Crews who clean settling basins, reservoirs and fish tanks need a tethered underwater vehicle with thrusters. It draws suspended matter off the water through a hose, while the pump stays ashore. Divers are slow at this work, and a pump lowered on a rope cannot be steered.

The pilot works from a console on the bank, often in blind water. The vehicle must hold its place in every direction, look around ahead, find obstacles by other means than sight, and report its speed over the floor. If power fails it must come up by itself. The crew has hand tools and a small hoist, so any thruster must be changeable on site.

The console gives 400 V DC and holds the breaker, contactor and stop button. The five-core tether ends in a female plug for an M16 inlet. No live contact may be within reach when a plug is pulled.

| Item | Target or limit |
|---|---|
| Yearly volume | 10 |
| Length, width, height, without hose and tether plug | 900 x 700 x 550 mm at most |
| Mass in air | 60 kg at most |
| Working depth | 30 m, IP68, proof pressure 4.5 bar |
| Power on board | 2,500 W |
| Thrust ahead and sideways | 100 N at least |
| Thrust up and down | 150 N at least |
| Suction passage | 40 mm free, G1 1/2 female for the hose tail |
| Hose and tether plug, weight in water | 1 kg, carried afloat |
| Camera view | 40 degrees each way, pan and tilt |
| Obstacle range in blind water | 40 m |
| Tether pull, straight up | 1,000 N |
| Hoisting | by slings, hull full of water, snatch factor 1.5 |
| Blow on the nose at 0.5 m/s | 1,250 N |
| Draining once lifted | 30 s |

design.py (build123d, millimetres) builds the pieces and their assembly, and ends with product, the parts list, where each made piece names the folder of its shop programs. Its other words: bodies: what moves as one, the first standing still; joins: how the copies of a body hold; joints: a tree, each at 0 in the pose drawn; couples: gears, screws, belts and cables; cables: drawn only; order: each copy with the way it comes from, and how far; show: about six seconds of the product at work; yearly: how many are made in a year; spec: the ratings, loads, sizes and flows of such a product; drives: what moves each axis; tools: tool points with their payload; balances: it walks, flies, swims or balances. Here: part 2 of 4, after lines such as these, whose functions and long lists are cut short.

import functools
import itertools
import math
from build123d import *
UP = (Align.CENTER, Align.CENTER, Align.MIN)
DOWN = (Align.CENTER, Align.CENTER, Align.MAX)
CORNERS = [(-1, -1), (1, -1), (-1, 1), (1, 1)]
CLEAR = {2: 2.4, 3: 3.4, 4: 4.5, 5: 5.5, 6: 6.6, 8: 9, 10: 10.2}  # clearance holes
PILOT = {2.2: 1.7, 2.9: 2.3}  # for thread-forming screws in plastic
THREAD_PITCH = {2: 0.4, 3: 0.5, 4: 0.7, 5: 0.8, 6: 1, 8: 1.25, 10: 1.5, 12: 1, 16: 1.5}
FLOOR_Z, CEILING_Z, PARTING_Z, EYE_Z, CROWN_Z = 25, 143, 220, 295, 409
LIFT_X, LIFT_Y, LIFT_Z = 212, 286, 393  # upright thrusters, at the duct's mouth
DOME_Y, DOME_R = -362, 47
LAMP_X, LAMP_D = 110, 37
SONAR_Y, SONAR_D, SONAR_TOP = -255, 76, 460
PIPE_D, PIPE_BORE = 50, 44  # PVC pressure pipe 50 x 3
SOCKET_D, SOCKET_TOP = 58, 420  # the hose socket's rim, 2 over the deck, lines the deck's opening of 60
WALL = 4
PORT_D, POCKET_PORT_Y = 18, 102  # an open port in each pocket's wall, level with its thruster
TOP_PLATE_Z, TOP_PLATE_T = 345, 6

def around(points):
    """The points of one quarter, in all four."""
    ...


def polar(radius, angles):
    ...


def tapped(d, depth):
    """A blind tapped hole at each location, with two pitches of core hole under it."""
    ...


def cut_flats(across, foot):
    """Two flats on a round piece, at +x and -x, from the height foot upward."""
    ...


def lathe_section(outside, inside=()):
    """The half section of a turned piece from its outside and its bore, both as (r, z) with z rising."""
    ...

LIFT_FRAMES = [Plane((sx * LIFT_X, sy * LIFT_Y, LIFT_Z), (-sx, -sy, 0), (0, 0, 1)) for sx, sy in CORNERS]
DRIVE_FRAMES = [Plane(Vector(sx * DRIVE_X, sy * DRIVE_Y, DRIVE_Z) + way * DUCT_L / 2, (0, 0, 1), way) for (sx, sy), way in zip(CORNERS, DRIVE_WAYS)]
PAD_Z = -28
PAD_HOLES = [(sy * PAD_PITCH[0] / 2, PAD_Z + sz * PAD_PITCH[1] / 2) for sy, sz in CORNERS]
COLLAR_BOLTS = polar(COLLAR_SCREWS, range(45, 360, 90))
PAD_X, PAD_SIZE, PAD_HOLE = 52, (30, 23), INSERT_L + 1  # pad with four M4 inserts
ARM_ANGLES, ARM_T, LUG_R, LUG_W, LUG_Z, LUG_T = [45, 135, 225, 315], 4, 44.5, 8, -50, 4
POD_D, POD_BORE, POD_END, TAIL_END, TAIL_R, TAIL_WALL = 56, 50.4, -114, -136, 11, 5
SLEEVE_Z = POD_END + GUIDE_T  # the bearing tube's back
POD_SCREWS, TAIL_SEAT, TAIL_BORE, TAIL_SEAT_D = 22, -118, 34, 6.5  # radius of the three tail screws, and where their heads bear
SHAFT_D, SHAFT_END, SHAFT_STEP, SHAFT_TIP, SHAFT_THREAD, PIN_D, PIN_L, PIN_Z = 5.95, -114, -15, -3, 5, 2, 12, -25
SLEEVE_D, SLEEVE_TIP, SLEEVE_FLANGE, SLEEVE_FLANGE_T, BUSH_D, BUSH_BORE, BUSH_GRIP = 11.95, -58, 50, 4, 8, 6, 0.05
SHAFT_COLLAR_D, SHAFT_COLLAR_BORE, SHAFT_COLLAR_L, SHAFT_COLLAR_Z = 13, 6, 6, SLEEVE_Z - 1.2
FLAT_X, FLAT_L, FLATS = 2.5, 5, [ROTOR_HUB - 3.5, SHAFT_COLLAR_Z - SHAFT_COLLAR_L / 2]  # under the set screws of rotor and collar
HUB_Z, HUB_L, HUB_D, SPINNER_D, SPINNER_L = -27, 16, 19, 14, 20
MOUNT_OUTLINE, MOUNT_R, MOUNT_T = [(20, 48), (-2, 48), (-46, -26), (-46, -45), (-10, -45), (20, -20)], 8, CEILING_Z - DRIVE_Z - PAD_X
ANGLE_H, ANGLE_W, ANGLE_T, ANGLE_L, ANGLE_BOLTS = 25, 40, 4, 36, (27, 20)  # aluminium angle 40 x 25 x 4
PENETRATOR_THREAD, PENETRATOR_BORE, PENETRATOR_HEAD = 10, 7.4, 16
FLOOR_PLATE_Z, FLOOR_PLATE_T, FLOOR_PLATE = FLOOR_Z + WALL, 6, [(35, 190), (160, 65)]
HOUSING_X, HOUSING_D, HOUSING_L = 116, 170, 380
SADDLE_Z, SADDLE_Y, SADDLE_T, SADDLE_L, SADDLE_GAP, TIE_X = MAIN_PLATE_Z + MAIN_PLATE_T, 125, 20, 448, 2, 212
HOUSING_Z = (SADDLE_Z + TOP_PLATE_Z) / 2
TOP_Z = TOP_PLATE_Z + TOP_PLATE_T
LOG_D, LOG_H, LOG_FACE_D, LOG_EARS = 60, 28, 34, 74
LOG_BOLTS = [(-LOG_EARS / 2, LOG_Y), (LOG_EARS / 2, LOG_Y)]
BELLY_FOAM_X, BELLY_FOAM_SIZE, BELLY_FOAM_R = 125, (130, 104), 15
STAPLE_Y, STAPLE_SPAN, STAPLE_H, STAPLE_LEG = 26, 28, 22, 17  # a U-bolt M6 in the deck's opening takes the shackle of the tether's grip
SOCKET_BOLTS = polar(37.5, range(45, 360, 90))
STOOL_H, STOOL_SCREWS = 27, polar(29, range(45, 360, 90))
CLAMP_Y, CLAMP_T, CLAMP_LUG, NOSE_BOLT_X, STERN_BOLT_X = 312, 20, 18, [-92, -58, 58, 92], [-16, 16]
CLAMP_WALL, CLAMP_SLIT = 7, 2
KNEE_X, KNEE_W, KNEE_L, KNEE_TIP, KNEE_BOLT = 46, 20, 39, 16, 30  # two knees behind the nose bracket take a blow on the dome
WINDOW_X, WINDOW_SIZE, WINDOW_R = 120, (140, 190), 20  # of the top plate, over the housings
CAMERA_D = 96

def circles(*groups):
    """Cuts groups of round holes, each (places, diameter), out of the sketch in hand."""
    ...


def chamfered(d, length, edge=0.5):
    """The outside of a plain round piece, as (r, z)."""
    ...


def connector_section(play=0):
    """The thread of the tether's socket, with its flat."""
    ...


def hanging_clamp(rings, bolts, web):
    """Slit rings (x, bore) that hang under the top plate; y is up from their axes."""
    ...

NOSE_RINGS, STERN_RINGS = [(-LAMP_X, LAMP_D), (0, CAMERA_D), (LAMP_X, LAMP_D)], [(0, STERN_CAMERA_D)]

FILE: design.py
def make_nose_bracket():
    """The camera housing's flange bears on the collar in front of the middle ring, and its pin keeps it from rolling."""
    reach, seat = TOP_PLATE_Z - EYE_Z, CLAMP_T / 2 - CLAMP_Y - CAMERA_FACE_Y - CAMERA_FLANGE_T
    with BuildPart() as bracket:
        with BuildSketch(Plane.XY.offset(CLAMP_T)):
            Circle(CAMERA_D / 2 + CLAMP_WALL)
            with Locations(CAMERA_PIN):
                Circle(CLAMP_WALL)
            circles(([(0, 0)], CAMERA_D))
            Rectangle(CLAMP_SLIT, CAMERA_D, align=(Align.CENTER, Align.MAX), mode=Mode.SUBTRACT)
        extrude(amount=seat - CLAMP_T)
        with Locations((0, 0, seat)):
            Cone(CAMERA_D / 2, CAMERA_D / 2 + 1, 1, align=DOWN, mode=Mode.SUBTRACT)
            with Locations(CAMERA_PIN):
                CounterSinkHole(CLEAR[3] / 2, CLEAR[3] / 2 + 0.5, CAMERA_PIN_L - CAMERA_PIN_IN + 2, 90)
        with BuildSketch(Plane.YZ.offset(KNEE_X), Plane.YZ.offset(-KNEE_X)):
            Polygon((reach, 0), (0, 0), (reach - KNEE_TIP, -KNEE_L), (reach, -KNEE_L), align=None)
        extrude(amount=KNEE_W / 2, both=True)
        Cylinder(CAMERA_D / 2 + 1, KNEE_L, align=DOWN, mode=Mode.SUBTRACT)
        with Locations(*[Plane((s * KNEE_X, reach, -KNEE_BOLT), z_dir=(0, 1, 0)) for s in (1, -1)]):
            Hole(3, 12)  # heat-set inserts M5
        add(hanging_clamp(NOSE_RINGS, NOSE_BOLT_X, [(-LAMP_X - 15, 12), (LAMP_X + 15, 12)]))
    return bracket.part


def make_stern_bracket():
    return hanging_clamp(STERN_RINGS, STERN_BOLT_X, [(-18, 8), (18, 8)])


# Buoyancy, as high in the hull as it goes
FOAM_PLAY, FOAM_CORNER = 1, 8
ARCH_X, ARCH, END_ARCH = 50, (75, 234, 252), (40, 220, 240)  # thickness, and reach at the foot and at the top; the caps' screws stay free
BELLY_FOAM_H = HOUSING_Z - HOUSING_D / 2 - FLOOR_PLATE_Z - FLOOR_PLATE_T - FOAM_PLAY
FLOAT_T, FLOAT_SIZE, FLOAT_TONGUE, CROWN_T, CROWN_SIZE = 25, (456, 300), (220, 420), 15, (276, 296)
SPINE_FOAM_Y, SPINE_FOAM_SIZE, SPINE_FOAM_H = 73, (50, 80), 165  # between the housings, the pipe and the saddles, clear of the cables
WINDOW_FOAM_SIZE = tuple(side - FOAM_PLAY for side in WINDOW_SIZE)
TETHER_BAY, SOCKET_BAY, NUT_BAY = (78, 86), 92, 18  # the first: its width, and the y where it begins


def arch(thickness, foot, out):
    """Is bonded on one housing, and lifts out with it; y is the height above the main plate."""
    axis, top, leg = HOUSING_Z - SADDLE_Z, TOP_PLATE_Z - SADDLE_Z - FOAM_PLAY, HOUSING_X + HOUSING_D / 2
    with BuildPart() as foam:
        with BuildSketch() as outline:
            Polygon((leg, 0), (foot, 0), (out, PARTING_Z - SADDLE_Z), (out, top), (ARCH_X, top), (ARCH_X, axis), (leg, axis), align=None)
            circles(([(HOUSING_X, axis)], HOUSING_D))
            fillet([v for v in outline.vertices() if abs(v.Y - axis) > 1], 3)
        extrude(amount=thickness)
    return foam.part


def make_foam_arch():
    return arch(*ARCH)


def make_end_arch():
    return arch(*END_ARCH)


def foam_block(size, radius, height):
    with BuildPart() as foam:
        with BuildSketch():
            RectangleRounded(*size, radius)
        extrude(amount=height)
    return foam.part


def make_belly_foam():
    """Stands on the floor plate, in a window of the main plate, under a housing."""
    return foam_block(BELLY_FOAM_SIZE, BELLY_FOAM_R, BELLY_FOAM_H)


def make_spine_foam():
    """Is bonded under the top plate, on which its lift bears, and comes out with it."""
    return foam_block(SPINE_FOAM_SIZE, FOAM_CORNER, SPINE_FOAM_H)


def make_window_foam():
    """Is bonded under the deck foam, and fills a window of the top plate, where air would gather."""
    return foam_block(WINDOW_FOAM_SIZE, WINDOW_R, TOP_PLATE_T)


def foam_sheet(shapes, thickness):
    with BuildPart() as foam:
        with BuildSketch() as outline:
            for size in shapes:
                RectangleRounded(*size, 40 if size[0] > 300 else 15)
            if len(shapes) > 1:
                fillet([outline.vertices().sort_by_distance(corner)[0] for corner in around([(shapes[1][0] / 2, shapes[0][1] / 2)])], FOAM_CORNER)
            with Locations((0, TETHER_BAY[1])):
                RectangleRounded(TETHER_BAY[0], 200, FOAM_CORNER, align=(Align.CENTER, Align.MIN), mode=Mode.SUBTRACT)
            circles(([(0, 0)], SOCKET_BAY), ([(0, -SADDLE_Y)], NUT_BAY))
            with Locations(*around([(TIE_X + 10, SADDLE_Y + 10)])):
                RectangleRounded(40, 40, FOAM_CORNER, mode=Mode.SUBTRACT)
        extrude(amount=thickness)
    return foam.part


def make_deck_foam():
    return foam_sheet([FLOAT_SIZE, FLOAT_TONGUE], FLOAT_T)


def make_crown_foam():
    return foam_sheet([CROWN_SIZE], CROWN_T)


# Suction: a straight pipe through the centre of the vehicle. It is cemented in the hose socket, which is screwed to the
# top plate, and slides in an O-ring of the collar: the pipe draws out upward, and the collar unscrews from below.
COLLAR_D, COLLAR_STEP, COLLAR_SEAT, COLLAR_SEAT_D, COLLAR_BORE, PIPE_Z, PIPE_L, PIPE_SEAT = 76, 8, 12, 8, PIPE_D + 0.2, 11, 385, PIPE_D + 0.1
COLLAR_CORD, COLLAR_GROOVE_Z, COLLAR_GROOVE_W, COLLAR_GROOVE_D = 2.5, 18, 3.3, PIPE_D + 4
COLLAR_OUTSIDE = [(29, 0), (31, 2), (31, 6), (COLLAR_D / 2, 10), (COLLAR_D / 2, FLOOR_Z)]
COLLAR_INSIDE = [(PIPE_BORE / 2 + 4, 0), (PIPE_BORE / 2, 4), (PIPE_BORE / 2, COLLAR_STEP), (COLLAR_BORE / 2, COLLAR_STEP), (COLLAR_BORE / 2, FLOOR_Z - 1), (COLLAR_BORE / 2 + 1, FLOOR_Z)]
SOCKET_L, SOCKET_SEAT, SOCKET_FLANGE_D, SOCKET_FLANGE_T = SOCKET_TOP - TOP_PLATE_Z, PIPE_Z + PIPE_L - TOP_PLATE_Z, 90, 10
HOSE_THREAD, HOSE_PITCH = 47.8, 2.309  # G1 1/2 for the hose tail, whose washer seals on the socket's rim
SOCKET_FLANGE = [(SOCKET_D / 2, TOP_PLATE_T), (SOCKET_FLANGE_D / 2, TOP_PLATE_T), (SOCKET_FLANGE_D / 2, TOP_PLATE_T + SOCKET_FLANGE_T), (SOCKET_D / 2, TOP_PLATE_T + SOCKET_FLANGE_T)]
SOCKET_OUTSIDE = [*chamfered(SOCKET_D, SOCKET_L)[:2], *SOCKET_FLANGE, *chamfered(SOCKET_D, SOCKET_L)[2:]]
SOCKET_INSIDE = [(PIPE_SEAT / 2 + 1, 0), (PIPE_SEAT / 2, 1), (PIPE_SEAT / 2, SOCKET_SEAT), (HOSE_THREAD / 2, SOCKET_SEAT), (HOSE_THREAD / 2, SOCKET_L)]


def make_port_collar():
    groove = (COLLAR_GROOVE_Z, COLLAR_GROOVE_Z + COLLAR_GROOVE_W)
    with BuildPart() as collar:
        revolve(lathe_section(COLLAR_OUTSIDE, COLLAR_INSIDE), Axis.Z)
        revolve(lathe_section([(COLLAR_GROOVE_D / 2, z) for z in groove]), Axis.Z, mode=Mode.SUBTRACT)
        with Locations(*[Plane((x, y, 0), z_dir=(0, 0, -1)) for x, y in COLLAR_BOLTS]):
            CounterBoreHole(CLEAR[4] / 2, COLLAR_SEAT_D / 2, COLLAR_SEAT, FLOOR_Z)
    return collar.part


def make_suction_pipe():
    with BuildPart() as pipe:
        revolve(lathe_section(chamfered(PIPE_D, PIPE_L, 1), [(PIPE_BORE / 2, 0), (PIPE_BORE / 2, PIPE_L)]), Axis.Z)
    return pipe.part


def make_hose_socket():
    with BuildPart() as socket:
        revolve(lathe_section(SOCKET_OUTSIDE, SOCKET_INSIDE), Axis.Z)
        with Locations(*[(x, y, TOP_PLATE_T) for x, y in SOCKET_BOLTS]):
            Cylinder(CLEAR[6] / 2, SOCKET_FLANGE_T, align=UP, mode=Mode.SUBTRACT)
    return socket.part


# Pressure housings: power on the left with its cables aft, control on the right with its cables forward
HOUSING_RAW, HOUSING_BORE, SEAL_PLAY = 158, 160, 0.1  # the seal bores are H8; the play comes off the spigots
CAP_FLANGE, CAP_SPIGOT, CAP_FLOOR, CAP_HOLLOW, CAP_CORD, CAP_GROOVES, CAP_SCREW_Z, CAP_SCREW_TAP = 10, 28, 4, 136, 3.5, [13, 20], 6, 7.2
CAP_SCREW_ANGLES, FLOOR_TAP, EARTH_STUD = range(45, 360, 90), 8.2, (-47, -40)
CAP_LAND, SEAL_RELIEF = 9, 1  # a tube's mouth is wider than the O-rings, which so pass the screws' holes unharmed
PRY_GAP, PRY_CLEAR = 3, 0.5  # two slots between each cap's flange and its tube take a screwdriver, outside the spigot by the second size
TOP_ROW, MIDDLE_ROW, LOW_ROW, COLUMNS, LOW_COLUMNS = 38, -20, -46, [-39, -13, 13, 39], [-26, 0, 26]
PORTS = [(u, v) for v in (TOP_ROW, MIDDLE_ROW) for u in COLUMNS] + [(u, LOW_ROW) for u in LOW_COLUMNS]
TRAY_W, TRAY_L, TRAY_T, TRAY_BEND, TRAY_FLANGE, FOOT_SCREWS = 120, 300, 4, 4, 26, [(-45, 18), (45, 18)]
DISC_D, DISC_T, DISC_SCREWS = 157, 5, [(-45, -13), (45, -13)]
CONVERTER_SIZE, CONVERTER_SCREWS = (90, 90, 36), around([(38, 38)])
COUNTERWEIGHT_D, COUNTERWEIGHT_T = 144, 20  # on the control tray's disc, against the converter and the nose
INNER_L = HOUSING_L - 2 * CAP_FLOOR
# The converter's drawer connector meets its socket on the tray's disc as the lid goes in, so no lead ties lid to chassis.
DRAWER_SIZE, DRAWER_DEPTH, DRAWER_NOSE, DRAWER_PLAY, DRAWER_PIN_L = (62, 84, 24), 12, (44, 64), 0.5, 8
DRAWER_PINS = [(-11, 18, 6), (11, 18, 6), (-13, -18, 3), (13, -18, 3), (0, -4, 4)]  # 24 V, 400 V and earth: x, y, diameter
DRAWER_REACH = INNER_L - TRAY_L - DISC_T - DRAWER_SIZE[2] + DRAWER_DEPTH - 2  # from the lid's floor to the nose's tip, 2 short of the socket's
LEAK_V, LEAK_SIZE = -74, (14, 6, 2)  # a probe at each end of a housing, 2 over the tube's bottom
# A housing's own frame: x across, y along it from the inner face of the cap with the penetrators, z up.
POWER = Plane((-HOUSING_X, INNER_L / 2, HOUSING_Z), (-1, 0, 0), (0, 0, 1))
CONTROL = Plane((HOUSING_X, -INNER_L / 2, HOUSING_Z), (1, 0, 0), (0, 0, 1))
# Units on the trays: size, then each one's side (1 on top), x and y
UNITS = {
    "Speed controller": ((22, 46, 14), [(side, u, 125 if side > 0 else 105) for side in (1, -1) for u in COLUMNS]),
    "Fuse block": ((104, 44, 26), [(1, 0, 213), (-1, 0, 195)]),
    "Tether junction": ((64, 30, 52), [(-1, -12, 268)]),
    "Network switch": ((104, 50, 22), [(-1, 0, 125)]),
    "Serial server": ((70, 50, 20), [(-1, 0, 205)]),
    "Tether modem": ((70, 50, 20), [(1, 0, 217)]),
    "Attitude unit": ((30, 24, 12), [(1, 0, 272)]),
}
POWER_UNITS, CONTROL_UNITS, EAR_T, EAR_OUT, EAR_W = list(UNITS)[:3], list(UNITS)[3:], 2, 5, 8
BOARD_SIZE, BOARD_T, BOARD_Y, BOARD_HOLES, STANDOFF_L = (120, 80), 1.6, 125, around([(55, 35)]), 8
WET_BRANCHES = {"camera": (4, -46.5), "stern camera": (5, -38), "sonar": (6, 38), "velocity log": (10, 46.5)}  # each has its own fuse: port and plug
NEAR_PLUGS = {"left lamp": -28, "right lamp": -19, "leak probe": -7, "link": 8, "depth sensor": 26} | {name: x for name, (_, x) in WET_BRANCHES.items()}  # along the board's edges
FAR_PLUGS = {"switch": -34, "modem": -14, "attitude unit": 14, "serial server": 33}
BRANCH_WAY, BRANCH_WIRE = (46, 60), 2.5
TRAY_WAYS, TRAY_WAY_D = [(NEAR_PLUGS["leak probe"], 60), (-46, 185), (46, 185), (-46, 255), (-BRANCH_WAY[0], BRANCH_WAY[1]), BRANCH_WAY], 12  # wires change sides here
BUS_WAY = (-46, 245)  # the RS-485 bus passes the power tray here, from the lower fuse block to the upper


def ear_holes(units):
    return [(u, w + s * (UNITS[name][0][1] / 2 + EAR_OUT)) for name in units for _, u, w in UNITS[name][1] for s in (-1, 1)]


POWER_TRAY_TAPS = ear_holes(POWER_UNITS)
CONTROL_TRAY_TAPS = ear_holes(CONTROL_UNITS) + [(x, BOARD_Y + y) for x, y in BOARD_HOLES]


def radial(radius, z, angles):
    """Places on a round face; z points outward."""
    return [Plane((x, y, z), (0, 0, 1), (x, y, 0)) for x, y in polar(radius, angles)]


def seal_bore(bore, raw, land, depth):
    """One end of a tube's inside, with a lead-in of 20 degrees for the O-rings."""
    mouth = bore / 2 + SEAL_RELIEF
    return [(mouth + 0.5, 0), (mouth, 0.5), (mouth, land), (bore / 2, land + 2.75 * SEAL_RELIEF), (bore / 2, depth), (raw / 2, depth + 2)]


def cap_outside(d, bore, flange, land, spigot):
    r = (bore - SEAL_PLAY) / 2
    return [(d / 2 - 1, -flange), (d / 2, 1 - flange), (d / 2, 0), (r + SEAL_RELIEF, 0), (r + SEAL_RELIEF, land), (r, land + SEAL_RELIEF), (r, spigot - 1), (r - 1, spigot)]


def pry_flats(bore):
    return bore + 2 * (SEAL_RELIEF + PRY_CLEAR)


def groove_size(bore, cord):
    """Diameter and width of a groove that squeezes its O-ring by a fifth."""
    return bore - 1.6 * cord, round(1.32 * cord, 1)


def cut_grooves(bore, cord, places):
    d, width = groove_size(bore, cord)
    revolve([lathe_section([(bore, z), (bore, z + width)], [(d / 2, z), (d / 2, z + width)]).face() for z in places], Axis.Z, mode=Mode.SUBTRACT)


HOUSING_END = seal_bore(HOUSING_BORE, HOUSING_RAW, CAP_LAND, CAP_SPIGOT + 2)
CAP_OUTSIDE = cap_outside(HOUSING_D, HOUSING_BORE, CAP_FLANGE, CAP_LAND, CAP_SPIGOT)


def make_housing_tube():
    with BuildPart() as tube:
        revolve(lathe_section([(HOUSING_D / 2, 0), (HOUSING_D / 2, HOUSING_L)], HOUSING_END + [(r, HOUSING_L - z) for r, z in reversed(HOUSING_END)]), Axis.Z)
        with Locations(*[p for z in (CAP_SCREW_Z, HOUSING_L - CAP_SCREW_Z) for p in radial(HOUSING_D / 2, z, CAP_SCREW_ANGLES)]):
            Hole(CLEAR[4] / 2, 8)
    return tube.part


def housing_cap(ports, taps):
    """z = 0 bears on the tube's end; the spigot points to +z."""
    with BuildPart() as cap:
        revolve(lathe_section(CAP_OUTSIDE), Axis.Z)
        cut_grooves(HOUSING_BORE, CAP_CORD, CAP_GROOVES)
        cut_flats(pry_flats(HOUSING_BORE), -PRY_GAP)
        with Locations((0, 0, CAP_FLOOR)):
            Cylinder(CAP_HOLLOW / 2, CAP_SPIGOT, align=UP, mode=Mode.SUBTRACT)
            for port in ports:
                with Locations(port):
                    Hole(CLEAR[10] / 2, CAP_FLOOR + CAP_FLANGE)
            with Locations(*taps):
                tapped(4, FLOOR_TAP)
        with Locations(*radial(HOUSING_BORE / 2 + SEAL_RELIEF, CAP_SCREW_Z, CAP_SCREW_ANGLES)):
            tapped(4, CAP_SCREW_TAP)
    return cap.part


def make_penetrator_cap():
    return housing_cap(PORTS, [*FOOT_SCREWS, EARTH_STUD])


def make_blind_cap():
    """In the power housing the converter gives its heat to the water through this cap."""
    return housing_cap([], CONVERTER_SCREWS)


def tray(taps, ways):
    """A Z of sheet: its foot is screwed to the cap, and its far flange carries the disc."""
    t, out = TRAY_T, TRAY_BEND + TRAY_T
    with BuildPart() as sheet:
        with BuildSketch(Plane.YZ) as section:
            Polygon((0, 0), (TRAY_L - t, 0), (TRAY_L - t, t - TRAY_FLANGE), (TRAY_L, t - TRAY_FLANGE), (TRAY_L, t), (t, t), (t, TRAY_FLANGE), (0, TRAY_FLANGE), align=None)
            for corner, radius in (((0, 0), out), ((TRAY_L, t), out), ((t, t), TRAY_BEND), ((TRAY_L - t, 0), TRAY_BEND)):
                fillet(section.vertices().sort_by_distance(corner)[0], radius)
        extrude(amount=TRAY_W / 2, both=True)
        with BuildSketch():
            with Locations(*taps):
                Circle(1.5)
            for way in ways:
                with Locations(way):
                    Circle(TRAY_WAY_D / 2)
        extrude(amount=t, mode=Mode.SUBTRACT)
        with Locations(*[Plane((u, 0, v), z_dir=(0, -1, 0)) for u, v in FOOT_SCREWS]):
            Hole(CLEAR[4] / 2, t)
        with Locations(*[Plane((u, TRAY_L, v), z_dir=(0, 1, 0)) for u, v in DISC_SCREWS]):
            Hole(2, t)
    return sheet.part


def make_power_tray():
    return tray(POWER_TRAY_TAPS, [BUS_WAY])


def make_control_tray():
    return tray(CONTROL_TRAY_TAPS, TRAY_WAYS)


def make_tray_disc():
    """Carries the tray's far end in the tube."""
    with BuildPart() as disc:
        with BuildSketch():
            Circle(DISC_D / 2)
            with Locations((0, 34), (0, -38)):
                SlotOverall(108, 30, mode=Mode.SUBTRACT)
            circles((DISC_SCREWS, CLEAR[4]))
        extrude(amount=DISC_T)
    return disc.part


def make_counterweight():
    with BuildPart() as weight:
        with BuildSketch() as outline:
            Circle(COUNTERWEIGHT_D / 2)
            split(bisect_by=Plane.XZ)
            fillet(outline.vertices(), 5)
            circles((DISC_SCREWS, CLEAR[4]))
        extrude(amount=COUNTERWEIGHT_T)
    return weight.part


def make_control_board():
    with BuildPart() as board:
        with BuildSketch():
            Rectangle(*BOARD_SIZE)
            circles((BOARD_HOLES, 3.2))
        extrude(amount=BOARD_T)
    return board.part


# Camera housing: z runs aft from the face that the dome lies on
CAMERA_FACE_Y, CAMERA_L, CAMERA_RAW, CAMERA_BORE = -341, 92, 86, 87
CAMERA_FLANGE_D, CAMERA_FLANGE_T, DOME_WALL, DOME_FLANGE_D, DOME_FLANGE_T, DOME_RING_T = 120, 8, 4, 104, 5, 9
DOME_SCREWS, DOME_SEAL_D, DOME_GROOVE = polar(56, range(0, 360, 60)), 95, (3.4, 2)  # mean diameter, width and depth
CAMERA_PIN, CAMERA_PIN_D, CAMERA_PIN_L, CAMERA_PIN_IN = (0, 56), 3, 14, 7  # in the flange, and how deep
CAMERA_CAP_FLANGE, CAMERA_SPIGOT, CAMERA_CORD, CAMERA_GROOVES, CAMERA_SCREW_Z, CAMERA_SCREW_ANGLES = 8, 20, 2.5, [9.5, 14.5], 4.5, [30, 150, 270]
FRAME_SCREWS, CAMERA_TAP, CAMERA_PORT_TAP, CAMERA_LAND = [(-20, -26), (20, 26)], 7.5, 23, 6.5
CAMERA_PORT, CAMERA_VENT = (0, 26), (0, -26)  # the cable enters over the video encoder, and the vent lies under it
CAMERA = Plane((0, CAMERA_FACE_Y, EYE_Z), (-1, 0, 0), (0, 1, 0))
CAMERA_OUTSIDE = [(CAMERA_FLANGE_D / 2, 0), (CAMERA_FLANGE_D / 2, CAMERA_FLANGE_T), (CAMERA_D / 2, CAMERA_FLANGE_T), (CAMERA_D / 2, CAMERA_L - 0.5), (CAMERA_D / 2 - 0.5, CAMERA_L)]
CAMERA_END = seal_bore(CAMERA_BORE, CAMERA_RAW, CAMERA_LAND, CAMERA_SPIGOT + 2)
CAMERA_CAP_OUTSIDE = cap_outside(CAMERA_D, CAMERA_BORE, CAMERA_CAP_FLANGE, CAMERA_LAND, CAMERA_SPIGOT)
DOME_RING_INSIDE = [(DOME_R + 0.5, 0), (DOME_R + 0.5, DOME_RING_T - DOME_FLANGE_T), (DOME_FLANGE_D / 2 + 0.25, DOME_RING_T - DOME_FLANGE_T), (DOME_FLANGE_D / 2 + 0.25, DOME_RING_T)]

# Pan and tilt: the origin is the dome's centre, where both axes cross
EYE = Location((0, DOME_Y, EYE_Z))
MODULE, YOKE_TEETH, PINION_TEETH, GEAR_Z, GEAR_T, TOOTH_PLAY = 1, 42, 28, -34, 4, 0.1
PINION_Y = MODULE * (YOKE_TEETH + PINION_TEETH) / 2
BLOCK, BLOCK_Y, LENS_D, LENS_Y, BLOCK_SCREWS = 22, (-8, 18), 18, -26, [(0, -2), (0, 10)]
CRADLE_T, CRADLE_X, YOKE_X, YOKE_W, YOKE_Z, ARM_W = 2.5, 17.5, (-18, 16.7), 14, 26.5, 5
SERVO_SIZE, SERVO_AXIS, SERVO_TOP, SERVO_EARS, SPLINE_D, SPLINE_FLAT, SPLINE_PLAY = (20, 9, 20), 5, 4, [-17.5, 7.5], 4, 1.4, 0.15
SHELF_Z, SHELF_T, SHELF_W, PIVOT_D, PIVOT_W, PIVOT_BOSS = (-34.5, 31), 4.5, 24, 7, 3, 4.2  # bearings 683
PIVOT_SEAT = 7.02  # reamed right through: each bearing slides up to its boss and is bonded there
FRAME_Y, FRAME_T = CAMERA_FACE_Y + CAMERA_L - CAMERA_SPIGOT - DOME_Y, 5
ENCODER_SIZE, CAMERA_LEAK_Y = (34, 34, 14), 80
# The video encoder is screwed flat on the cap, which gives its heat to the water, and stands in a window of the frame
ENCODER_SCREWS, ENCODER_TAP, ENCODER_PLAY = [(s * (ENCODER_SIZE[1] / 2 + EAR_OUT), 0) for s in (1, -1)], 5, 1
ENCODER_SOCKET, ENCODER_SOCKET_DEPTH, CAMERA_PLUG, CAMERA_PLUG_KEY = -7, 5, (5, 11, 9), (1, 3)  # on the encoder's front, under its middle
CABLE_SLOT, CABLE_LOOP_Y = (16, 8), 53  # the plug passes this slot of the frame; the cable turns back to the socket in a free loop
# The leads of the tilt servo and the camera have slack for the whole pan and tilt, behind all that swings
FINE_WIRE, FINE_PITCH, SLACK_R = 1.2, 1.3, 5  # three wires, one over another, and the radius of their bends
SERVO_FOLD_X, SERVO_FOLD_Y = (9, 20, 31), (44, 58)  # a fold on the right: its three runs and two turns; 115 long, of which the pan takes 99
CAMERA_BOW_X, CAMERA_BOW_Y, CAMERA_LEAD_Z = (-10, -24), (62, 42), 6  # a bow on the left: 90 long, of which pan and tilt take 76
PAN_SERVO = Plane((0, PINION_Y, GEAR_Z + 10.5), (0, -1, 0), (0, 0, -1))
TILT_SERVO = Plane((YOKE_X[1] + ARM_W, 0, 0), (0, 0, 1), (-1, 0, 0))
ENCODER = Plane((0, FRAME_Y, 0), (0, 0, 1), (0, -1, 0))
# The three pivots: z points outward from the inner face of each bearing.
PIVOTS = [Plane((0, 0, SHELF_Z[0]), z_dir=(0, 0, -1)), Plane((0, 0, SHELF_Z[1]), z_dir=(0, 0, 1)), Plane((YOKE_X[0], 0, 0), z_dir=(-1, 0, 0))]


def make_camera_tube():
    with BuildPart() as tube:
        revolve(lathe_section(CAMERA_OUTSIDE, [(CAMERA_RAW / 2, 0)] + [(r, CAMERA_L - z) for r, z in reversed(CAMERA_END)]), Axis.Z)
        with BuildSketch():
            Circle((DOME_SEAL_D + DOME_GROOVE[0]) / 2)
            Circle((DOME_SEAL_D - DOME_GROOVE[0]) / 2, mode=Mode.SUBTRACT)
        extrude(amount=DOME_GROOVE[1], mode=Mode.SUBTRACT)
        with Locations(*DOME_SCREWS):
            Cylinder(1.5, CAMERA_FLANGE_T, align=UP, mode=Mode.SUBTRACT)
        with Locations(CAMERA_PIN):
            Cylinder(CAMERA_PIN_D / 2, CAMERA_FLANGE_T, align=UP, mode=Mode.SUBTRACT)
        with Locations(*radial(CAMERA_D / 2, CAMERA_L - CAMERA_SCREW_Z, CAMERA_SCREW_ANGLES)):
            Hole(CLEAR[3] / 2, 7)
    return tube.part


def make_camera_cap():
    with BuildPart() as cap:
        revolve(lathe_section(CAMERA_CAP_OUTSIDE), Axis.Z)
        cut_grooves(CAMERA_BORE, CAMERA_CORD, CAMERA_GROOVES)
        cut_flats(pry_flats(CAMERA_BORE), -PRY_GAP)
        with Locations(*[Plane((x, y, -CAMERA_CAP_FLANGE), z_dir=(0, 0, -1)) for x, y in (CAMERA_PORT, CAMERA_VENT)]):
            tapped(PENETRATOR_THREAD, CAMERA_PORT_TAP)
            Hole((PENETRATOR_THREAD - THREAD_PITCH[10]) / 2, CAMERA_CAP_FLANGE + CAMERA_SPIGOT)
        with Locations(*[(x, y, CAMERA_SPIGOT) for x, y in FRAME_SCREWS]):
            tapped(3, CAMERA_TAP)
        with Locations(*[(x, y, CAMERA_SPIGOT) for x, y in ENCODER_SCREWS]):
            tapped(2, ENCODER_TAP)
        with Locations(*radial(CAMERA_BORE / 2 + SEAL_RELIEF, CAMERA_SCREW_Z, CAMERA_SCREW_ANGLES)):
            tapped(3, CAMERA_TAP)
    return cap.part


def make_dome_ring():
    with BuildPart() as ring:
        revolve(lathe_section(chamfered(CAMERA_FLANGE_D, DOME_RING_T), DOME_RING_INSIDE), Axis.Z)
        with Locations(*DOME_SCREWS):
            Cylinder(CLEAR[3] / 2, DOME_RING_T, align=UP, mode=Mode.SUBTRACT)
    return ring.part


def make_dome():
    skirt = CAMERA_FACE_Y - DOME_Y
    with BuildPart() as dome:
        with BuildSketch(Plane.XZ):
            with BuildLine():
                CenterArc((0, skirt), DOME_R, 0, 90)
                CenterArc((0, skirt), DOME_R - DOME_WALL, 0, 90)
                Line((0, skirt + DOME_R), (0, skirt + DOME_R - DOME_WALL))
                Polyline((DOME_R, skirt), (DOME_R, DOME_FLANGE_T), (DOME_FLANGE_D / 2, DOME_FLANGE_T), (DOME_FLANGE_D / 2, 0), (DOME_R - DOME_WALL, 0), (DOME_R - DOME_WALL, skirt))
            make_face()
        revolve()
    return dome.part


def spur_gear(teeth, phase):
    """Involute teeth of 20 degrees, each thinned for backlash; a tooth stands at the angle phase."""
    pitch_r, pressure = MODULE * teeth / 2, math.radians(20)
    base, tip, root = pitch_r * math.cos(pressure), pitch_r + MODULE, pitch_r - 1.25 * MODULE

    def half(r):
        roll = math.acos(min(base / r, 1))
        return math.degrees((math.pi * MODULE / 2 - TOOTH_PLAY) / (2 * pitch_r) + math.tan(pressure) - pressure - math.tan(roll) + roll)

    with BuildSketch() as gear:
        with BuildLine():
            for k in range(teeth):
                middle = phase + k * 360 / teeth
                rise, fall = ([polar(r, [middle + s * half(r)])[0] for r in (root, pitch_r, tip)] for s in (-1, 1))
                ThreePointArc(*rise)
                Line(rise[2], fall[2])
                ThreePointArc(*fall)
                Line(fall[0], polar(root, [middle + 360 / teeth - half(root)])[0])
        make_face()
    return gear.sketch


def spline_section(play=0):
    """A servo's output, with its flat; the play in a sintered hub is filled with epoxy."""
    with BuildSketch() as section:
        Circle(SPLINE_D / 2 + play)
        with Locations((SPLINE_FLAT + play, 0)):
            Rectangle(2, SPLINE_D, align=(Align.MIN, Align.CENTER), mode=Mode.SUBTRACT)
    return section.sketch


def cut_servo_seat(servo):
    """The window for a servo's case and the pilot holes for its ears."""
    with Locations(servo):
        with Locations((SERVO_AXIS - SERVO_SIZE[0] / 2, 0)):
            Box(SERVO_SIZE[0] + 0.4, SERVO_SIZE[1] + 0.4, ARM_W, align=UP, mode=Mode.SUBTRACT)
        with Locations(*[(x, 0) for x in SERVO_EARS]):
            Cylinder(PILOT[2.2] / 2, ARM_W + 2, align=UP, mode=Mode.SUBTRACT)


def cut_bearing_seats(pivots):
    with Locations(*pivots):
        with Locations((0, 0, SHELF_T)):
            CounterSinkHole(PIVOT_SEAT / 2, PIVOT_SEAT / 2 + 0.4, SHELF_T, 90)


def make_camera_frame():
    bridge = PAN_SERVO.origin.Z
    with BuildPart() as frame:
        with BuildSketch(Plane.XY.offset(SHELF_Z[0] - SHELF_T), Plane.XY.offset(SHELF_Z[1])):
            Circle(8)
            Polygon((-8, 0), (8, 0), (SHELF_W / 2, PINION_Y), (SHELF_W / 2, FRAME_Y), (-SHELF_W / 2, FRAME_Y), (-SHELF_W / 2, PINION_Y), align=None)
        extrude(amount=SHELF_T)
        with BuildSketch(Plane.XZ.offset(-FRAME_Y)):
            Circle(CAMERA_RAW / 2 - 1)
            with Locations(CAMERA_PORT):
                SlotOverall(*CABLE_SLOT, mode=Mode.SUBTRACT)
            RectangleRounded(*(side + 2 * ENCODER_PLAY for side in ENCODER_SIZE[:2]), 2, mode=Mode.SUBTRACT)
            SlotCenterToCenter(math.dist(*ENCODER_SCREWS), EAR_W + 2 * ENCODER_PLAY, mode=Mode.SUBTRACT)
            circles(([CAMERA_VENT], 5), (FRAME_SCREWS, CLEAR[3]))
        extrude(amount=FRAME_T)
        with BuildSketch(Plane.YZ):  # the pan servo's bridge
            Polygon((PINION_Y - 10.5, bridge), (PINION_Y - 10.5, bridge - ARM_W), (PINION_Y + 16, bridge - ARM_W), (PINION_Y + 16, SHELF_Z[0]), (PINION_Y + 25, SHELF_Z[0]), (PINION_Y + 25, bridge), align=None)
        extrude(amount=YOKE_W / 2, both=True)
        cut_servo_seat(PAN_SERVO)
        cut_bearing_seats(PIVOTS[:2])
        with Locations(*[(0, PINION_Y - x, SHELF_Z[1]) for x in SERVO_EARS]):  # a screwdriver reaches the servo's ears
            Cylinder(3.5, SHELF_T, align=UP, mode=Mode.SUBTRACT)
    return frame.part


def make_yoke():
    """Turns about the pan axis, on its gear."""
    with BuildPart() as yoke:
        with BuildSketch(Plane.XY.offset(GEAR_Z)):
            add(spur_gear(YOKE_TEETH, 90))
        extrude(amount=GEAR_T)
        with BuildSketch(Plane.XZ):
            with Locations((YOKE_X[0] - SHELF_T, GEAR_Z + GEAR_T)):
                RectangleRounded(YOKE_X[1] + ARM_W - YOKE_X[0] + SHELF_T, SHELF_Z[1] - 0.5 - GEAR_Z - GEAR_T, 3, align=Align.MIN)
            with Locations((YOKE_X[0], -YOKE_Z)):
                RectangleRounded(YOKE_X[1] - YOKE_X[0], 2 * YOKE_Z, 2, align=Align.MIN, mode=Mode.SUBTRACT)
        extrude(amount=YOKE_W / 2, both=True)
        with Locations(*PIVOTS[:2]):
            Cylinder(PIVOT_BOSS / 2, 1, align=DOWN)
            Cylinder(PILOT[2.9] / 2, 9, align=DOWN, mode=Mode.SUBTRACT)
        cut_servo_seat(TILT_SERVO)
        cut_bearing_seats(PIVOTS[2:])
    return yoke.part


def make_pinion():
    with BuildPart() as pinion:
        with BuildSketch():
            add(spur_gear(PINION_TEETH, 180 / PINION_TEETH))
            add(spline_section(SPLINE_PLAY), mode=Mode.SUBTRACT)
        extrude(amount=GEAR_T)
    return pinion.part

def make_cradle():
    """Holds the camera, and turns about the tilt axis."""
    inner, floor = BLOCK / 2 + 0.2, -BLOCK / 2
    with BuildPart() as cradle:
        with BuildSketch(Plane.YZ.offset(-CRADLE_X)):
            Circle(6)
            Polygon((-6, 0), (-6, floor - CRADLE_T), (14, floor - CRADLE_T), (14, floor), (6, 0), align=None)
        extrude(amount=CRADLE_X + YOKE_X[1] - 1.2)
        with Locations((0, 0, floor)):
            Box(2 * inner, 40, BLOCK, align=UP, mode=Mode.SUBTRACT)
            with Locations(*BLOCK_SCREWS):
                Hole(CLEAR[2] / 2, CRADLE_T)
        with Locations(PIVOTS[2]):
            Cylinder(PIVOT_BOSS / 2, 1, align=DOWN)
            Cylinder(PILOT[2.9] / 2, 8, align=DOWN, mode=Mode.SUBTRACT)
        extrude(TILT_SERVO * spline_section(SPLINE_PLAY), 12, mode=Mode.SUBTRACT)
    return cradle.part


# Bought units, by their outsides
LAMP_Y, LAMP_L, STERN_CAMERA_Y, STERN_CAMERA_L, LEAD_NOSE = -360, 66, 366, 66, 12
EARTH_LUG_X, EARTH_LUG_T, EARTH_LUG_H = 7, 0.8, 10
SONAR_Z, SONAR_BASE = TOP_Z + STOOL_H, 44
CONNECTOR_L, CONNECTOR_LEAD = 28, 20  # the body under the anchor plate, and how far down its cable leaves
CONNECTOR_NUT_T, CONNECTOR_NECK = 3, 19  # 10 of the neck's thread stay free for the locking sleeve of the tether's plug
# Wet-mate connectors: a keyed plug, whose sleeve screws on the socket's nose M12 x 1
NOSE_THREAD, NOSE_L, BULKHEAD_HEAD, BULKHEAD_SHANK, PLUG_D, PLUG_L = 12, 6, 6, 20, 15, 24
ELBOW_L, ELBOW_OUTLET, ELBOW_TAIL = 13, 8, 14  # of an angled plug or socket: height, height of its outlet, and the outlet's reach
# At both 400 V joints the side that stays live is the female: the pins stand in a shroud on the side of the load, the earth pin leading.
SUPPLY_PIN_D, SUPPLY_PINS, SUPPLY_PIN_BACK, SUPPLY_KEY, SUPPLY_PLAY = 1.5, polar(2.7, range(90, 450, 72)), (1, 2.5), 1.4, 0.1  # back from the shroud's rim: earth, the others
SUPPLY_SHROUD, TETHER_SHROUD = (9, NOSE_L), (11, 10)  # bore and depth
LINK_PINS = polar(2.7, [22.5 + 45 * k for k in range(8)]), 1  # places and diameter: the link cable brings 24 V to the control housing, whose inlet so is male too
PLUG_DIP = 36  # an angled plug points down toward its thruster's gland
GROMMET_GRIP, GROMMET_LIP, HULL_NUT_T = WALL + 1, 2, 3
HULL_NECK = GROMMET_GRIP + 2 * GROMMET_LIP + HULL_NUT_T + NOSE_L


def make_servo_case():
    with BuildPart() as case:
        with Locations((SERVO_AXIS - SERVO_SIZE[0] / 2, 0, SERVO_TOP)):
            Box(*SERVO_SIZE, align=DOWN)
        with BuildSketch():
            with Locations((sum(SERVO_EARS) / 2, 0)):
                RectangleRounded(SERVO_EARS[1] - SERVO_EARS[0] + 5, SERVO_SIZE[1], 1)
            circles(([(x, 0) for x in SERVO_EARS], 2.3))
        extrude(amount=-1.5)
        Cylinder(4, SERVO_TOP + 2, align=UP)
        with Locations((0, 0, SERVO_TOP + 2)):
            Hole(SPLINE_D / 2 + 0.05, 4)
    return case.part


def make_servo_output():
    with BuildPart() as output:
        extrude(Pos(0, 0, SERVO_TOP + 2) * spline_section(), 3.5)
        with Locations((0, 0, SERVO_TOP + 2)):
            Cylinder(SPLINE_D / 2, 3.9, align=DOWN)
    return output.part


def make_zoom_camera():
    with BuildPart() as camera:
        with BuildSketch(Plane.XZ.offset(-BLOCK_Y[1])):
            RectangleRounded(BLOCK, BLOCK, 2)
        extrude(amount=BLOCK_Y[1] - BLOCK_Y[0])
        with Locations(Plane.XZ.offset(-LENS_Y)):
            Cylinder(LENS_D / 2, BLOCK_Y[0] - LENS_Y, align=DOWN)
            Hole(LENS_D / 2 - 2, 1.5)
        with Locations(*[(x, y, -BLOCK / 2) for x, y in BLOCK_SCREWS]):
            Cylinder(1, 4.5, align=UP, mode=Mode.SUBTRACT)
    return camera.part


def ring(outer, inner, width):
    with BuildPart() as body:
        Cylinder(outer / 2, width, align=UP)
        Cylinder(inner / 2, width, align=UP, mode=Mode.SUBTRACT)
    return body.part


def grommet(hole, bore, panel, overhang=1.5):
    """The panel lies from z = 0 up."""
    neck, lip, low, high = hole / 2, hole / 2 + overhang, -GROMMET_LIP, panel + GROMMET_LIP
    outside = [(neck, low), (lip, low + 1), (lip, 0), (neck, 0), (neck, panel), (lip, panel), (lip, high - 1), (neck, high)]
    with BuildPart() as body:
        revolve(lathe_section(outside, [(bore / 2, low), (bore / 2, high)]), Axis.Z)
    return body.part


def o_ring(bore, cord):
    with BuildPart() as seal:
        Torus((bore + cord) / 2, cord / 2)
    return seal.part


def unit(size, hole=CLEAR[3]):
    """A cased electronic unit with cooling ribs and two ears."""
    a, b, h = size
    with BuildPart() as case:
        with BuildSketch():
            RectangleRounded(a, b, 2)
        extrude(amount=h)
        with BuildSketch():
            SlotOverall(b + 2 * EAR_OUT + EAR_W, EAR_W, rotation=90)
            circles(([(0, s * (b / 2 + EAR_OUT)) for s in (1, -1)], hole))
        extrude(amount=EAR_T)
        with Locations((0, 0, h)):
            with GridLocations(5, 0, int(a // 5) - 1, 1):
                Box(2, b - 8, 1.5, align=DOWN, mode=Mode.SUBTRACT)
    return case.part


def camera_plug_section():
    with BuildSketch() as section:
        Rectangle(*CAMERA_PLUG[:2])
        with Locations((CAMERA_PLUG[0] / 2, 0)):
            Rectangle(*CAMERA_PLUG_KEY, align=(Align.MIN, Align.CENTER))
    return section.sketch


def make_video_encoder():
    """Its keyed socket is on its front, and takes 24 V and Ethernet."""
    with BuildPart() as encoder:
        add(unit(ENCODER_SIZE, CLEAR[2]))
        extrude(Pos(ENCODER_SOCKET, 0, ENCODER_SIZE[2]) * camera_plug_section(), -ENCODER_SOCKET_DEPTH, mode=Mode.SUBTRACT)
    return encoder.part


def make_camera_plug():
    """Is crimped on once the cable is potted in its penetrator."""
    with BuildPart() as plug:
        extrude(camera_plug_section(), CAMERA_PLUG[2])
        chamfer(plug.edges().group_by(Axis.Z)[0], 0.3)
    return plug.part


def make_converter():
    with BuildPart() as converter:
        with BuildSketch():
            RectangleRounded(*CONVERTER_SIZE[:2], 4)
            circles((CONVERTER_SCREWS, CLEAR[4]))
        extrude(amount=CONVERTER_SIZE[2])
        with Locations(*[(x + math.copysign(3, x), y + math.copysign(3, y), 5) for x, y in CONVERTER_SCREWS]):
            Box(16, 16, CONVERTER_SIZE[2], align=UP, mode=Mode.SUBTRACT)
        with BuildSketch():
            RectangleRounded(*DRAWER_NOSE, 4)
        extrude(amount=DRAWER_REACH)
        chamfer(converter.faces().sort_by(Axis.Z)[-1].edges(), 2)
        for x, y, d in DRAWER_PINS:
            with Locations((x, y, DRAWER_REACH)):
                Cylinder(d / 2, DRAWER_PIN_L, align=UP)
    return converter.part


def make_drawer_socket():
    """Its two ears lie under the screws of the tray's disc; its contacts float in it."""
    with BuildPart() as socket:
        with BuildSketch():
            RectangleRounded(*DRAWER_SIZE[:2], 4)
        extrude(amount=DRAWER_SIZE[2])
        with BuildSketch():
            with Locations((0, DISC_SCREWS[0][1])):
                SlotCenterToCenter(2 * DISC_SCREWS[1][0], 14)
            circles((DISC_SCREWS, CLEAR[4]))
        extrude(amount=EAR_T)
        with BuildSketch(Plane.XY.offset(DRAWER_SIZE[2])):
            RectangleRounded(*(side + 2 * DRAWER_PLAY for side in DRAWER_NOSE), 4)
        extrude(amount=-DRAWER_DEPTH, mode=Mode.SUBTRACT)
        chamfer(socket.faces().sort_by(Axis.Z)[-1].inner_wires()[0].edges(), 2)
        for x, y, d in DRAWER_PINS:
            with Locations((x, y, DRAWER_SIZE[2] - DRAWER_DEPTH)):
                Hole(d / 2, DRAWER_PIN_L)
    return socket.part


def sealed_can(d, length):
    """A lamp or camera in its own housing; the window is at z = 0 and the cable leaves toward -z."""
    with BuildPart() as can:
        Cylinder(d / 2, length, align=DOWN)
        chamfer(can.edges().filter_by(GeomType.CIRCLE), 1)
        Cylinder(6, length + LEAD_NOSE, align=DOWN)
        Hole(d / 2 - 4, 3)
    return can.part


def window(d):
    with BuildPart() as pane:
        with Locations((0, 0, -1)):
            Cylinder(d / 2 - 4, 2, align=DOWN)
    return pane.part


def make_sonar_base():
    with BuildPart() as base:
        Cylinder(SONAR_D / 2, SONAR_BASE, align=UP)
        with Locations((0, 0, SONAR_BASE)):
            Hole(3.05, 12)
        with Locations(*STOOL_SCREWS):
            Cylinder(1.5, 9, align=UP, mode=Mode.SUBTRACT)
    return base.part


def make_sonar_cap():
    height = SONAR_TOP - SONAR_Z - SONAR_BASE
    with BuildPart() as cap:
        Cone(SONAR_D / 2 - 1, SONAR_D / 2 - 3, height, align=UP)
        fillet(cap.edges().sort_by(Axis.Z)[-1], 12)
        Cylinder(SONAR_D / 2 - 9, height - 7, align=UP, mode=Mode.SUBTRACT)
    return cap.part


def make_sonar_transducer():
    with BuildPart() as head:
        Cylinder(3, 23.8)
        with Locations((0, 0, 4)):
            Box(50, 12, 22, align=UP)
    return head.part


def make_velocity_log():
    with BuildPart() as log:
        Cylinder(LOG_D / 2, LOG_H, align=UP)
        Cylinder(6, LOG_H + LEAD_NOSE, align=UP)
        with BuildSketch():
            SlotOverall(LOG_EARS + 12, 14)
            circles(([(x, 0) for x, _ in LOG_BOLTS], CLEAR[4]))
        extrude(amount=4)
        Cylinder(LOG_FACE_D / 2, FLOOR_PLATE_T + WALL + 3, align=DOWN)
        chamfer(log.edges().sort_by(Axis.Z)[0], 3)
    return log.part


def shroud_section(d, play=0):
    """The room round an inlet's pins, with its key."""
    with BuildSketch() as section:
        Circle(d / 2 - play)
        with Locations((0, -d / 2)):
            Rectangle(SUPPLY_KEY + 2 * play, SUPPLY_KEY + 2 * play, mode=Mode.SUBTRACT)
    return section.sketch


def shrouded_pins(z, d, depth, pins=SUPPLY_PINS, pin_d=SUPPLY_PIN_D):
    """The male contacts of an inlet whose nose ends at z."""
    extrude(Pos(0, 0, z) * shroud_section(d), -depth, mode=Mode.SUBTRACT)
    for k, (x, y) in enumerate(pins):
        with Locations((x, y, z - depth)):
            Cylinder(pin_d / 2, depth - SUPPLY_PIN_BACK[k > 0], align=UP)


def make_tether_connector():
    """A right-angle wet-mate inlet for the tether's female plug; z = 0 bears under the anchor plate."""
    with BuildPart() as socket:
        Cylinder(11, CONNECTOR_L, align=DOWN)
        extrude(connector_section(), CONNECTOR_NECK)
        with Locations(Plane((0, 0, -CONNECTOR_LEAD), z_dir=(0, 1, 0))):
            Cylinder(6, 20, align=UP)
        shrouded_pins(CONNECTOR_NECK, *TETHER_SHROUD)
    return socket.part


def panel_nut(d, flats, height):
    with BuildPart() as body:
        with BuildSketch():
            RegularPolygon(flats / 2, 6, major_radius=False)
            Circle(d / 2, mode=Mode.SUBTRACT)
        extrude(amount=height)
    return body.part


def make_tether_eye():
    """A U-bolt with two collars, which bear on z = 0."""
    r, bend = 3, STAPLE_SPAN / 2
    middle = STAPLE_H - r - bend
    with BuildPart() as eye:
        with BuildLine(Plane.XZ):
            Line((bend, -STAPLE_LEG), (bend, middle))
            CenterArc((0, middle), bend, 0, 180)
            Line((-bend, middle), (-bend, -STAPLE_LEG))
        with BuildSketch(Plane.XY.offset(-STAPLE_LEG)):
            with Locations((bend, 0)):
                Circle(r)
        sweep()
        with GridLocations(STAPLE_SPAN, 0, 2, 1):
            Cylinder(5.5, 2, align=UP)
    return eye.part


def cut_contacts(z, pins):
    """The contacts and the keyway in a socket's nose, which ends at z."""
    with Locations((0, 0, z)):
        with PolarLocations(3.2, pins, 180 / pins):
            Hole(1 if pins < 8 else 0.5, NOSE_L)
        Box(1.5, 1.5, NOSE_L - 1, align=DOWN, mode=Mode.SUBTRACT)


def bulkhead_socket(pins=0, male=(SUPPLY_PINS, SUPPLY_PIN_D)):
    """Its head, with an O-ring under it, stands on z = 0; it has so many female contacts, or is an inlet with male ones."""
    with BuildPart() as socket:
        with BuildSketch():
            RegularPolygon(8, 6, major_radius=False)
        extrude(amount=BULKHEAD_HEAD)
        Cylinder(NOSE_THREAD / 2, BULKHEAD_HEAD + NOSE_L, align=UP)
        Cylinder(PENETRATOR_THREAD / 2, BULKHEAD_SHANK, align=DOWN)
        if pins:
            cut_contacts(BULKHEAD_HEAD + NOSE_L, pins)
        else:
            shrouded_pins(BULKHEAD_HEAD + NOSE_L, *SUPPLY_SHROUD, *male)
    return socket.part


def make_hull_socket():
    """Moulded on its lead, which leaves toward +x; z = 0 bears on the inside of a belly grommet."""
    with BuildPart() as socket:
        Cylinder(PORT_D / 2 + 1.5, 2, align=DOWN)
        Cylinder(PLUG_D / 2, ELBOW_L, align=DOWN)
        with Locations(Plane((0, 0, -ELBOW_OUTLET), z_dir=(1, 0, 0))):
            Cylinder(4.5, ELBOW_TAIL, align=UP)
        Cylinder(NOSE_THREAD / 2, HULL_NECK, align=UP)
        cut_contacts(HULL_NECK, 3)
    return socket.part


def cable_plug(angled=False):
    """Moulded on its lead, which leaves toward +z or +x; its sleeve bears on z = 0."""
    with BuildPart() as plug:
        if angled:
            Cylinder(PLUG_D / 2, ELBOW_L, align=UP)
            with Locations(Plane((0, 0, ELBOW_OUTLET), z_dir=(1, 0, 0))):
                Cylinder(4.5, ELBOW_TAIL, align=UP)
        else:
            revolve(lathe_section([(PLUG_D / 2, 0), (PLUG_D / 2, 12), (6, 13), (4.5, PLUG_L)]), Axis.Z)
        Cylinder(NOSE_THREAD / 2, NOSE_L + 0.5, align=UP, mode=Mode.SUBTRACT)
    return plug.part


def female_plug(pins=SUPPLY_PINS, pin_d=SUPPLY_PIN_D):
    """Its contacts lie deep in an insulating core, which enters the inlet's shroud."""
    with BuildPart() as plug:
        add(cable_plug())
        with BuildSketch():
            add(shroud_section(SUPPLY_SHROUD[0], SUPPLY_PLAY))
            circles((pins, pin_d))
        extrude(amount=NOSE_L + 0.5)
    return plug.part


def make_leak_probe():
    with BuildPart() as probe:
        Box(*LEAK_SIZE, align=UP)
    return probe.part


def earth_lug(d):
    """A ring terminal whose barrel is bent up."""
    with BuildPart() as lug:
        with BuildSketch():
            Circle(4)
            Rectangle(EARTH_LUG_X + 2, 4, align=(Align.MIN, Align.CENTER))
            circles(([(0, 0)], d + 0.3))
        extrude(amount=EARTH_LUG_T)
        with Locations((EARTH_LUG_X, 0)):
            Cylinder(1.9, EARTH_LUG_H, align=UP)
    return lug.part


def make_standoff():
    with BuildPart() as standoff:
        with BuildSketch():
            RegularPolygon(2.75, 6, major_radius=False)
        extrude(amount=STANDOFF_L)
        Cylinder(1.5, 6, align=DOWN)
        with Locations((0, 0, STANDOFF_L)):
            Hole(1.5, 6)
    return standoff.part


CAP_HEADS = {2: (3.8, 1.5), 3: (5.5, 2.5), 4: (7, 3), 5: (8.5, 4), 6: (10, 5), 8: (13, 6)}  # head, key
BUTTON_HEADS = {3: (5.7, 1.65, 2), 4: (7.6, 2.2, 2.5), 6: (10.5, 3.3, 4), 8: (14, 4.4, 5)}  # head, height, key
PAN_HEADS = {2.2: (4.2, 1.8), 2.9: (5.5, 2.4)}
NUTS = {4: (7, 3.2, 5), 6: (10, 5.2, 7), 10: (16, 5, 5)}  # across flats, hexagon, height


def screw(d, length, head, key=0):
    """A screw from its head's outline, as (r, z); it bears on z = 0."""
    top = head[-1][1]
    with BuildPart() as body:
        revolve(lathe_section([(0.38 * d, -length), (d / 2, 0.12 * d - length), *head]), Axis.Z)
        with BuildSketch(Plane.XY.offset(top)):
            if key:
                RegularPolygon(key / 2, 6, major_radius=False)
            else:
                Rectangle(d, d / 5)
                Rectangle(d / 5, d)
        extrude(amount=-0.4 * d, mode=Mode.SUBTRACT)
    return body.part


def cap_screw(d, length):
    r, key = CAP_HEADS[d][0] / 2, CAP_HEADS[d][1]
    return screw(d, length, [(d / 2, 0), (r, 0), (r, 0.9 * d), (0.9 * r, d)], key)


def button_screw(d, length):
    across, h, key = BUTTON_HEADS[d]
    return screw(d, length, [(d / 2, 0), (across / 2, 0), (across / 2, 0.15 * h), (0.45 * across, 0.4 * h), (0.34 * across, 0.75 * h), (0.22 * across, h)], key)


def countersunk_screw(d, length):
    return screw(d, length, [(d / 2, -0.62 * d), (1.12 * d, 0)], BUTTON_HEADS[d][2])


def set_screw(d, length):
    return screw(d, length, [(d / 2, 0)], d / 2)


def tapping_screw(d, length):
    across, h = PAN_HEADS[d]
    return screw(d, length, [(d / 2, 0), (across / 2, 0), (across / 2, 0.58 * h), (0.33 * across, h)])


def nut(d):
    flats, hexagon, height = NUTS[d]
    with BuildPart() as body:
        with BuildSketch():
            RegularPolygon(flats / 2, 6, major_radius=False)
        extrude(amount=hexagon)
        Cylinder(0.46 * flats, height, align=UP)
        Cylinder(d / 2, height, align=UP, mode=Mode.SUBTRACT)
    return body.part


def insert(d, length):
    with BuildPart() as body:
        Cylinder((d + 1) / 2, length, align=DOWN)
        Cylinder(d / 2, length, align=DOWN, mode=Mode.SUBTRACT)
    return body.part


def pin(d, length):
    with BuildPart() as body:
        revolve(lathe_section(chamfered(d, length, 0.2)), Axis.Z)
    return body.part


def stud(d, length):
    with BuildPart() as body:
        revolve(lathe_section([(r, z - length) for r, z in chamfered(d, length)]), Axis.Z)
    return body.part


# Where each copy stands, how it is fastened, and the order in which the copies go together
PLACES, JOINS, ORDER = {}, [], []
ABOVE, BELOW = (0, 0, 1), (0, 0, -1)
FLIP = Rot(180, 0, 0)
TIE_L, WASHER_T, SMALL_WASHER_T, SHIM_T, PLUG_WAY = 214, 1.6, 0.8, 0.3, -12


def listed(vector):
    return [round(v, 4) + 0.0 for v in vector]


def turned(place, way):
    return listed((place * Pos(way)).position - place.position)


def put(piece, places, way=ABOVE, travel=30, path=(), join=()):
    """Sets copies of a piece and gives the steps that fit them; way and path are in the piece's own frame."""
    steps = {}
    for place in places:
        place = place.location if isinstance(place, Plane) else place
        PLACES.setdefault(piece, []).append(place)
        motion = {"path": [turned(place, move) for move in path]} if path else {"from": turned(place, way), "travel": travel}
        steps.setdefault(str(motion), {"put": [], **motion})["put"].append(last(piece))
        if join:
            JOINS.append([last(piece), last(join[0]), join[1]])
    return list(steps.values())


def last(piece):
    return f"{piece}-{len(PLACES[piece])}"


def names(steps):
    return [name for step in steps for name in step["put"]]


def together(*steps):
    """The parts of one bought unit go in as one."""
    return [{**steps[0][0], "put": [name for step in steps for name in names(step)]}]


def group(name, steps, way=ABOVE, travel=100):
    """Builds a group aside and gives the step that fits it."""
    ORDER.append({"group": name, "steps": steps})
    return [{"put": ["@" + name], "from": listed(way), "travel": travel}]


def at(points, z, frame=Location(), turn=Location()):
    return [frame * Pos(x, y, z) * turn for x, y, *_ in points]


def facing(origin, way, frame=Location()):
    return frame * Plane(origin, z_dir=way).location


BODIES = {"frame": []}
THRUSTERS = [f"{kind} {end} {side}" for kind in ("lift", "drive") for end in ("front", "rear") for side in ("left", "right")]
HANDS = [sx * sy for sx, sy in CORNERS] * 2  # neighbours turn opposite ways


def thruster(k):
    frame = (LIFT_FRAMES + DRIVE_FRAMES)[k].location
    spin = frame * Rot(0, 0, 45 * HANDS[k])
    pad = [facing((PAD_X, y, z), (1, 0, 0), frame) for y, z in PAD_HOLES]
    steps = put("Bearing tube", [frame])
    steps += put("Stator", [frame], travel=60, join=("Bearing tube", "glue"))
    steps += put("Bush", [frame * Pos(0, 0, SLEEVE_TIP), frame * Pos(0, 0, SLEEVE_Z) * FLIP], join=("Bearing tube", "press"))
    turning = put("Propeller shaft", [spin], travel=130)
    turning += put("Rotor", [spin], travel=110)
    turning += put("Set screw M3x4", [facing((FLAT_X + 4, 0, FLATS[0]), (1, 0, 0), spin)])
    turning += put("Shaft collar", [spin * Pos(0, 0, SHAFT_COLLAR_Z)], BELOW)
    turning += put("Set screw M3x4", [facing((FLAT_X + 4, 0, FLATS[1]), (1, 0, 0), spin)])
    steps += turning + put("Motor pod", [frame], travel=120)
    steps += put("Lead guide", [frame], BELOW)
    tail = put("Tail cap", [frame]) + put("Pod gland", [frame * Pos(0, 0, TAIL_END) * FLIP])
    steps += group(THRUSTERS[k] + " tail", tail, turned(frame, BELOW), 30)  # slides on along the lead, which so isn't twisted
    steps += put("Tapping screw 2.9x25", at(polar(POD_SCREWS, (60, 180, 300)), TAIL_SEAT, frame, FLIP), travel=45)
    steps += put("Duct", [frame], travel=70)
    steps += put("Tapping screw 2.2x9.5", at(polar(LUG_R, ARM_ANGLES), LUG_Z - LUG_T, frame, FLIP))
    steps += put("Insert M4", pad, join=("Duct", "press"))
    propeller = put("Drive pin", [facing((-PIN_L / 2, 0, PIN_Z), (1, 0, 0), spin)], travel=12, join=("Propeller shaft", "press"))
    propeller += put("Propeller right" if HANDS[k] > 0 else "Propeller left", [spin], travel=40)
    propeller += put("Spinner", [spin * Pos(0, 0, HUB_Z + HUB_L)], join=("Propeller shaft", "glue"))  # thread locker
    steps += propeller
    BODIES[THRUSTERS[k]] = names(turning + propeller)
    if k < len(LIFT_FRAMES):
        steps += put("Thruster bracket", [frame * Pos(PAD_X, 0, TOP_Z - LIFT_Z)], (1, 0, 0))
        steps += put("Button screw M4x10", [p * Pos(0, 0, ANGLE_T) for p in pad])
        return group(THRUSTERS[k], steps, ABOVE, 200)
    hand = HANDS[k]
    steps += put("Thruster mount", [frame * Plane((PAD_X + MOUNT_T * (hand < 0), 0, PAD_Z), (0, hand, 0), (hand, 0, 0)).location], (0, 0, hand))
    steps += put("Button screw M4x12", [p * Pos(0, 0, MOUNT_T) for p in pad])
    return group(THRUSTERS[k], steps, BELOW, 160)


def sealed_cap(piece, place, ring, bore, cord, grooves):
    return put(piece, [place]) + [step for z in reversed(grooves) for step in put(ring, [place * Pos(0, 0, z + groove_size(bore, cord)[1] / 2)])]


def port_seat(plane, port):
    """On the outside of a housing's cap; z points outward, and x up."""
    u, v = PORTS[port]
    return plane.location * Plane((u, -CAP_FLOOR - CAP_FLANGE, v), ABOVE, (0, -1, 0)).location


def bond_seat(plane):
    """Under the upper inboard screw of a housing's aft cap; x points aft."""
    out = Vector(-plane.origin.X / HOUSING_X, 0, 1).normalized()
    return Plane(Vector(plane.origin.X, HOUSING_L / 2 - CAP_SCREW_Z, HOUSING_Z) + out * HOUSING_D / 2, (0, 1, 0), out).location


def cap_screws(screw, seats, lug, lug_seat, washer_seat=None):
    """The screws round a tube; a bonding lug lies under one, and a toothed washer under one of the other cap."""
    under = [seat for seat in (lug_seat, washer_seat) if seat]
    lifts = [EARTH_LUG_T * any((seat.position - other.position).length < 1 for other in under) for seat in seats]
    steps = put(lug, [lug_seat], travel=10) + put("Toothed washer", under[1:], travel=10)
    return steps + put(screw, [seat * Pos(0, 0, lift) for seat, lift in zip(seats, lifts)])


def earth_stud(seat):
    steps = put("Earth lug", [seat]) + put("Washer M4", [seat * Pos(0, 0, EARTH_LUG_T)])
    return steps + put("Cap screw M4x8", [seat * Pos(0, 0, EARTH_LUG_T + SMALL_WASHER_T)])
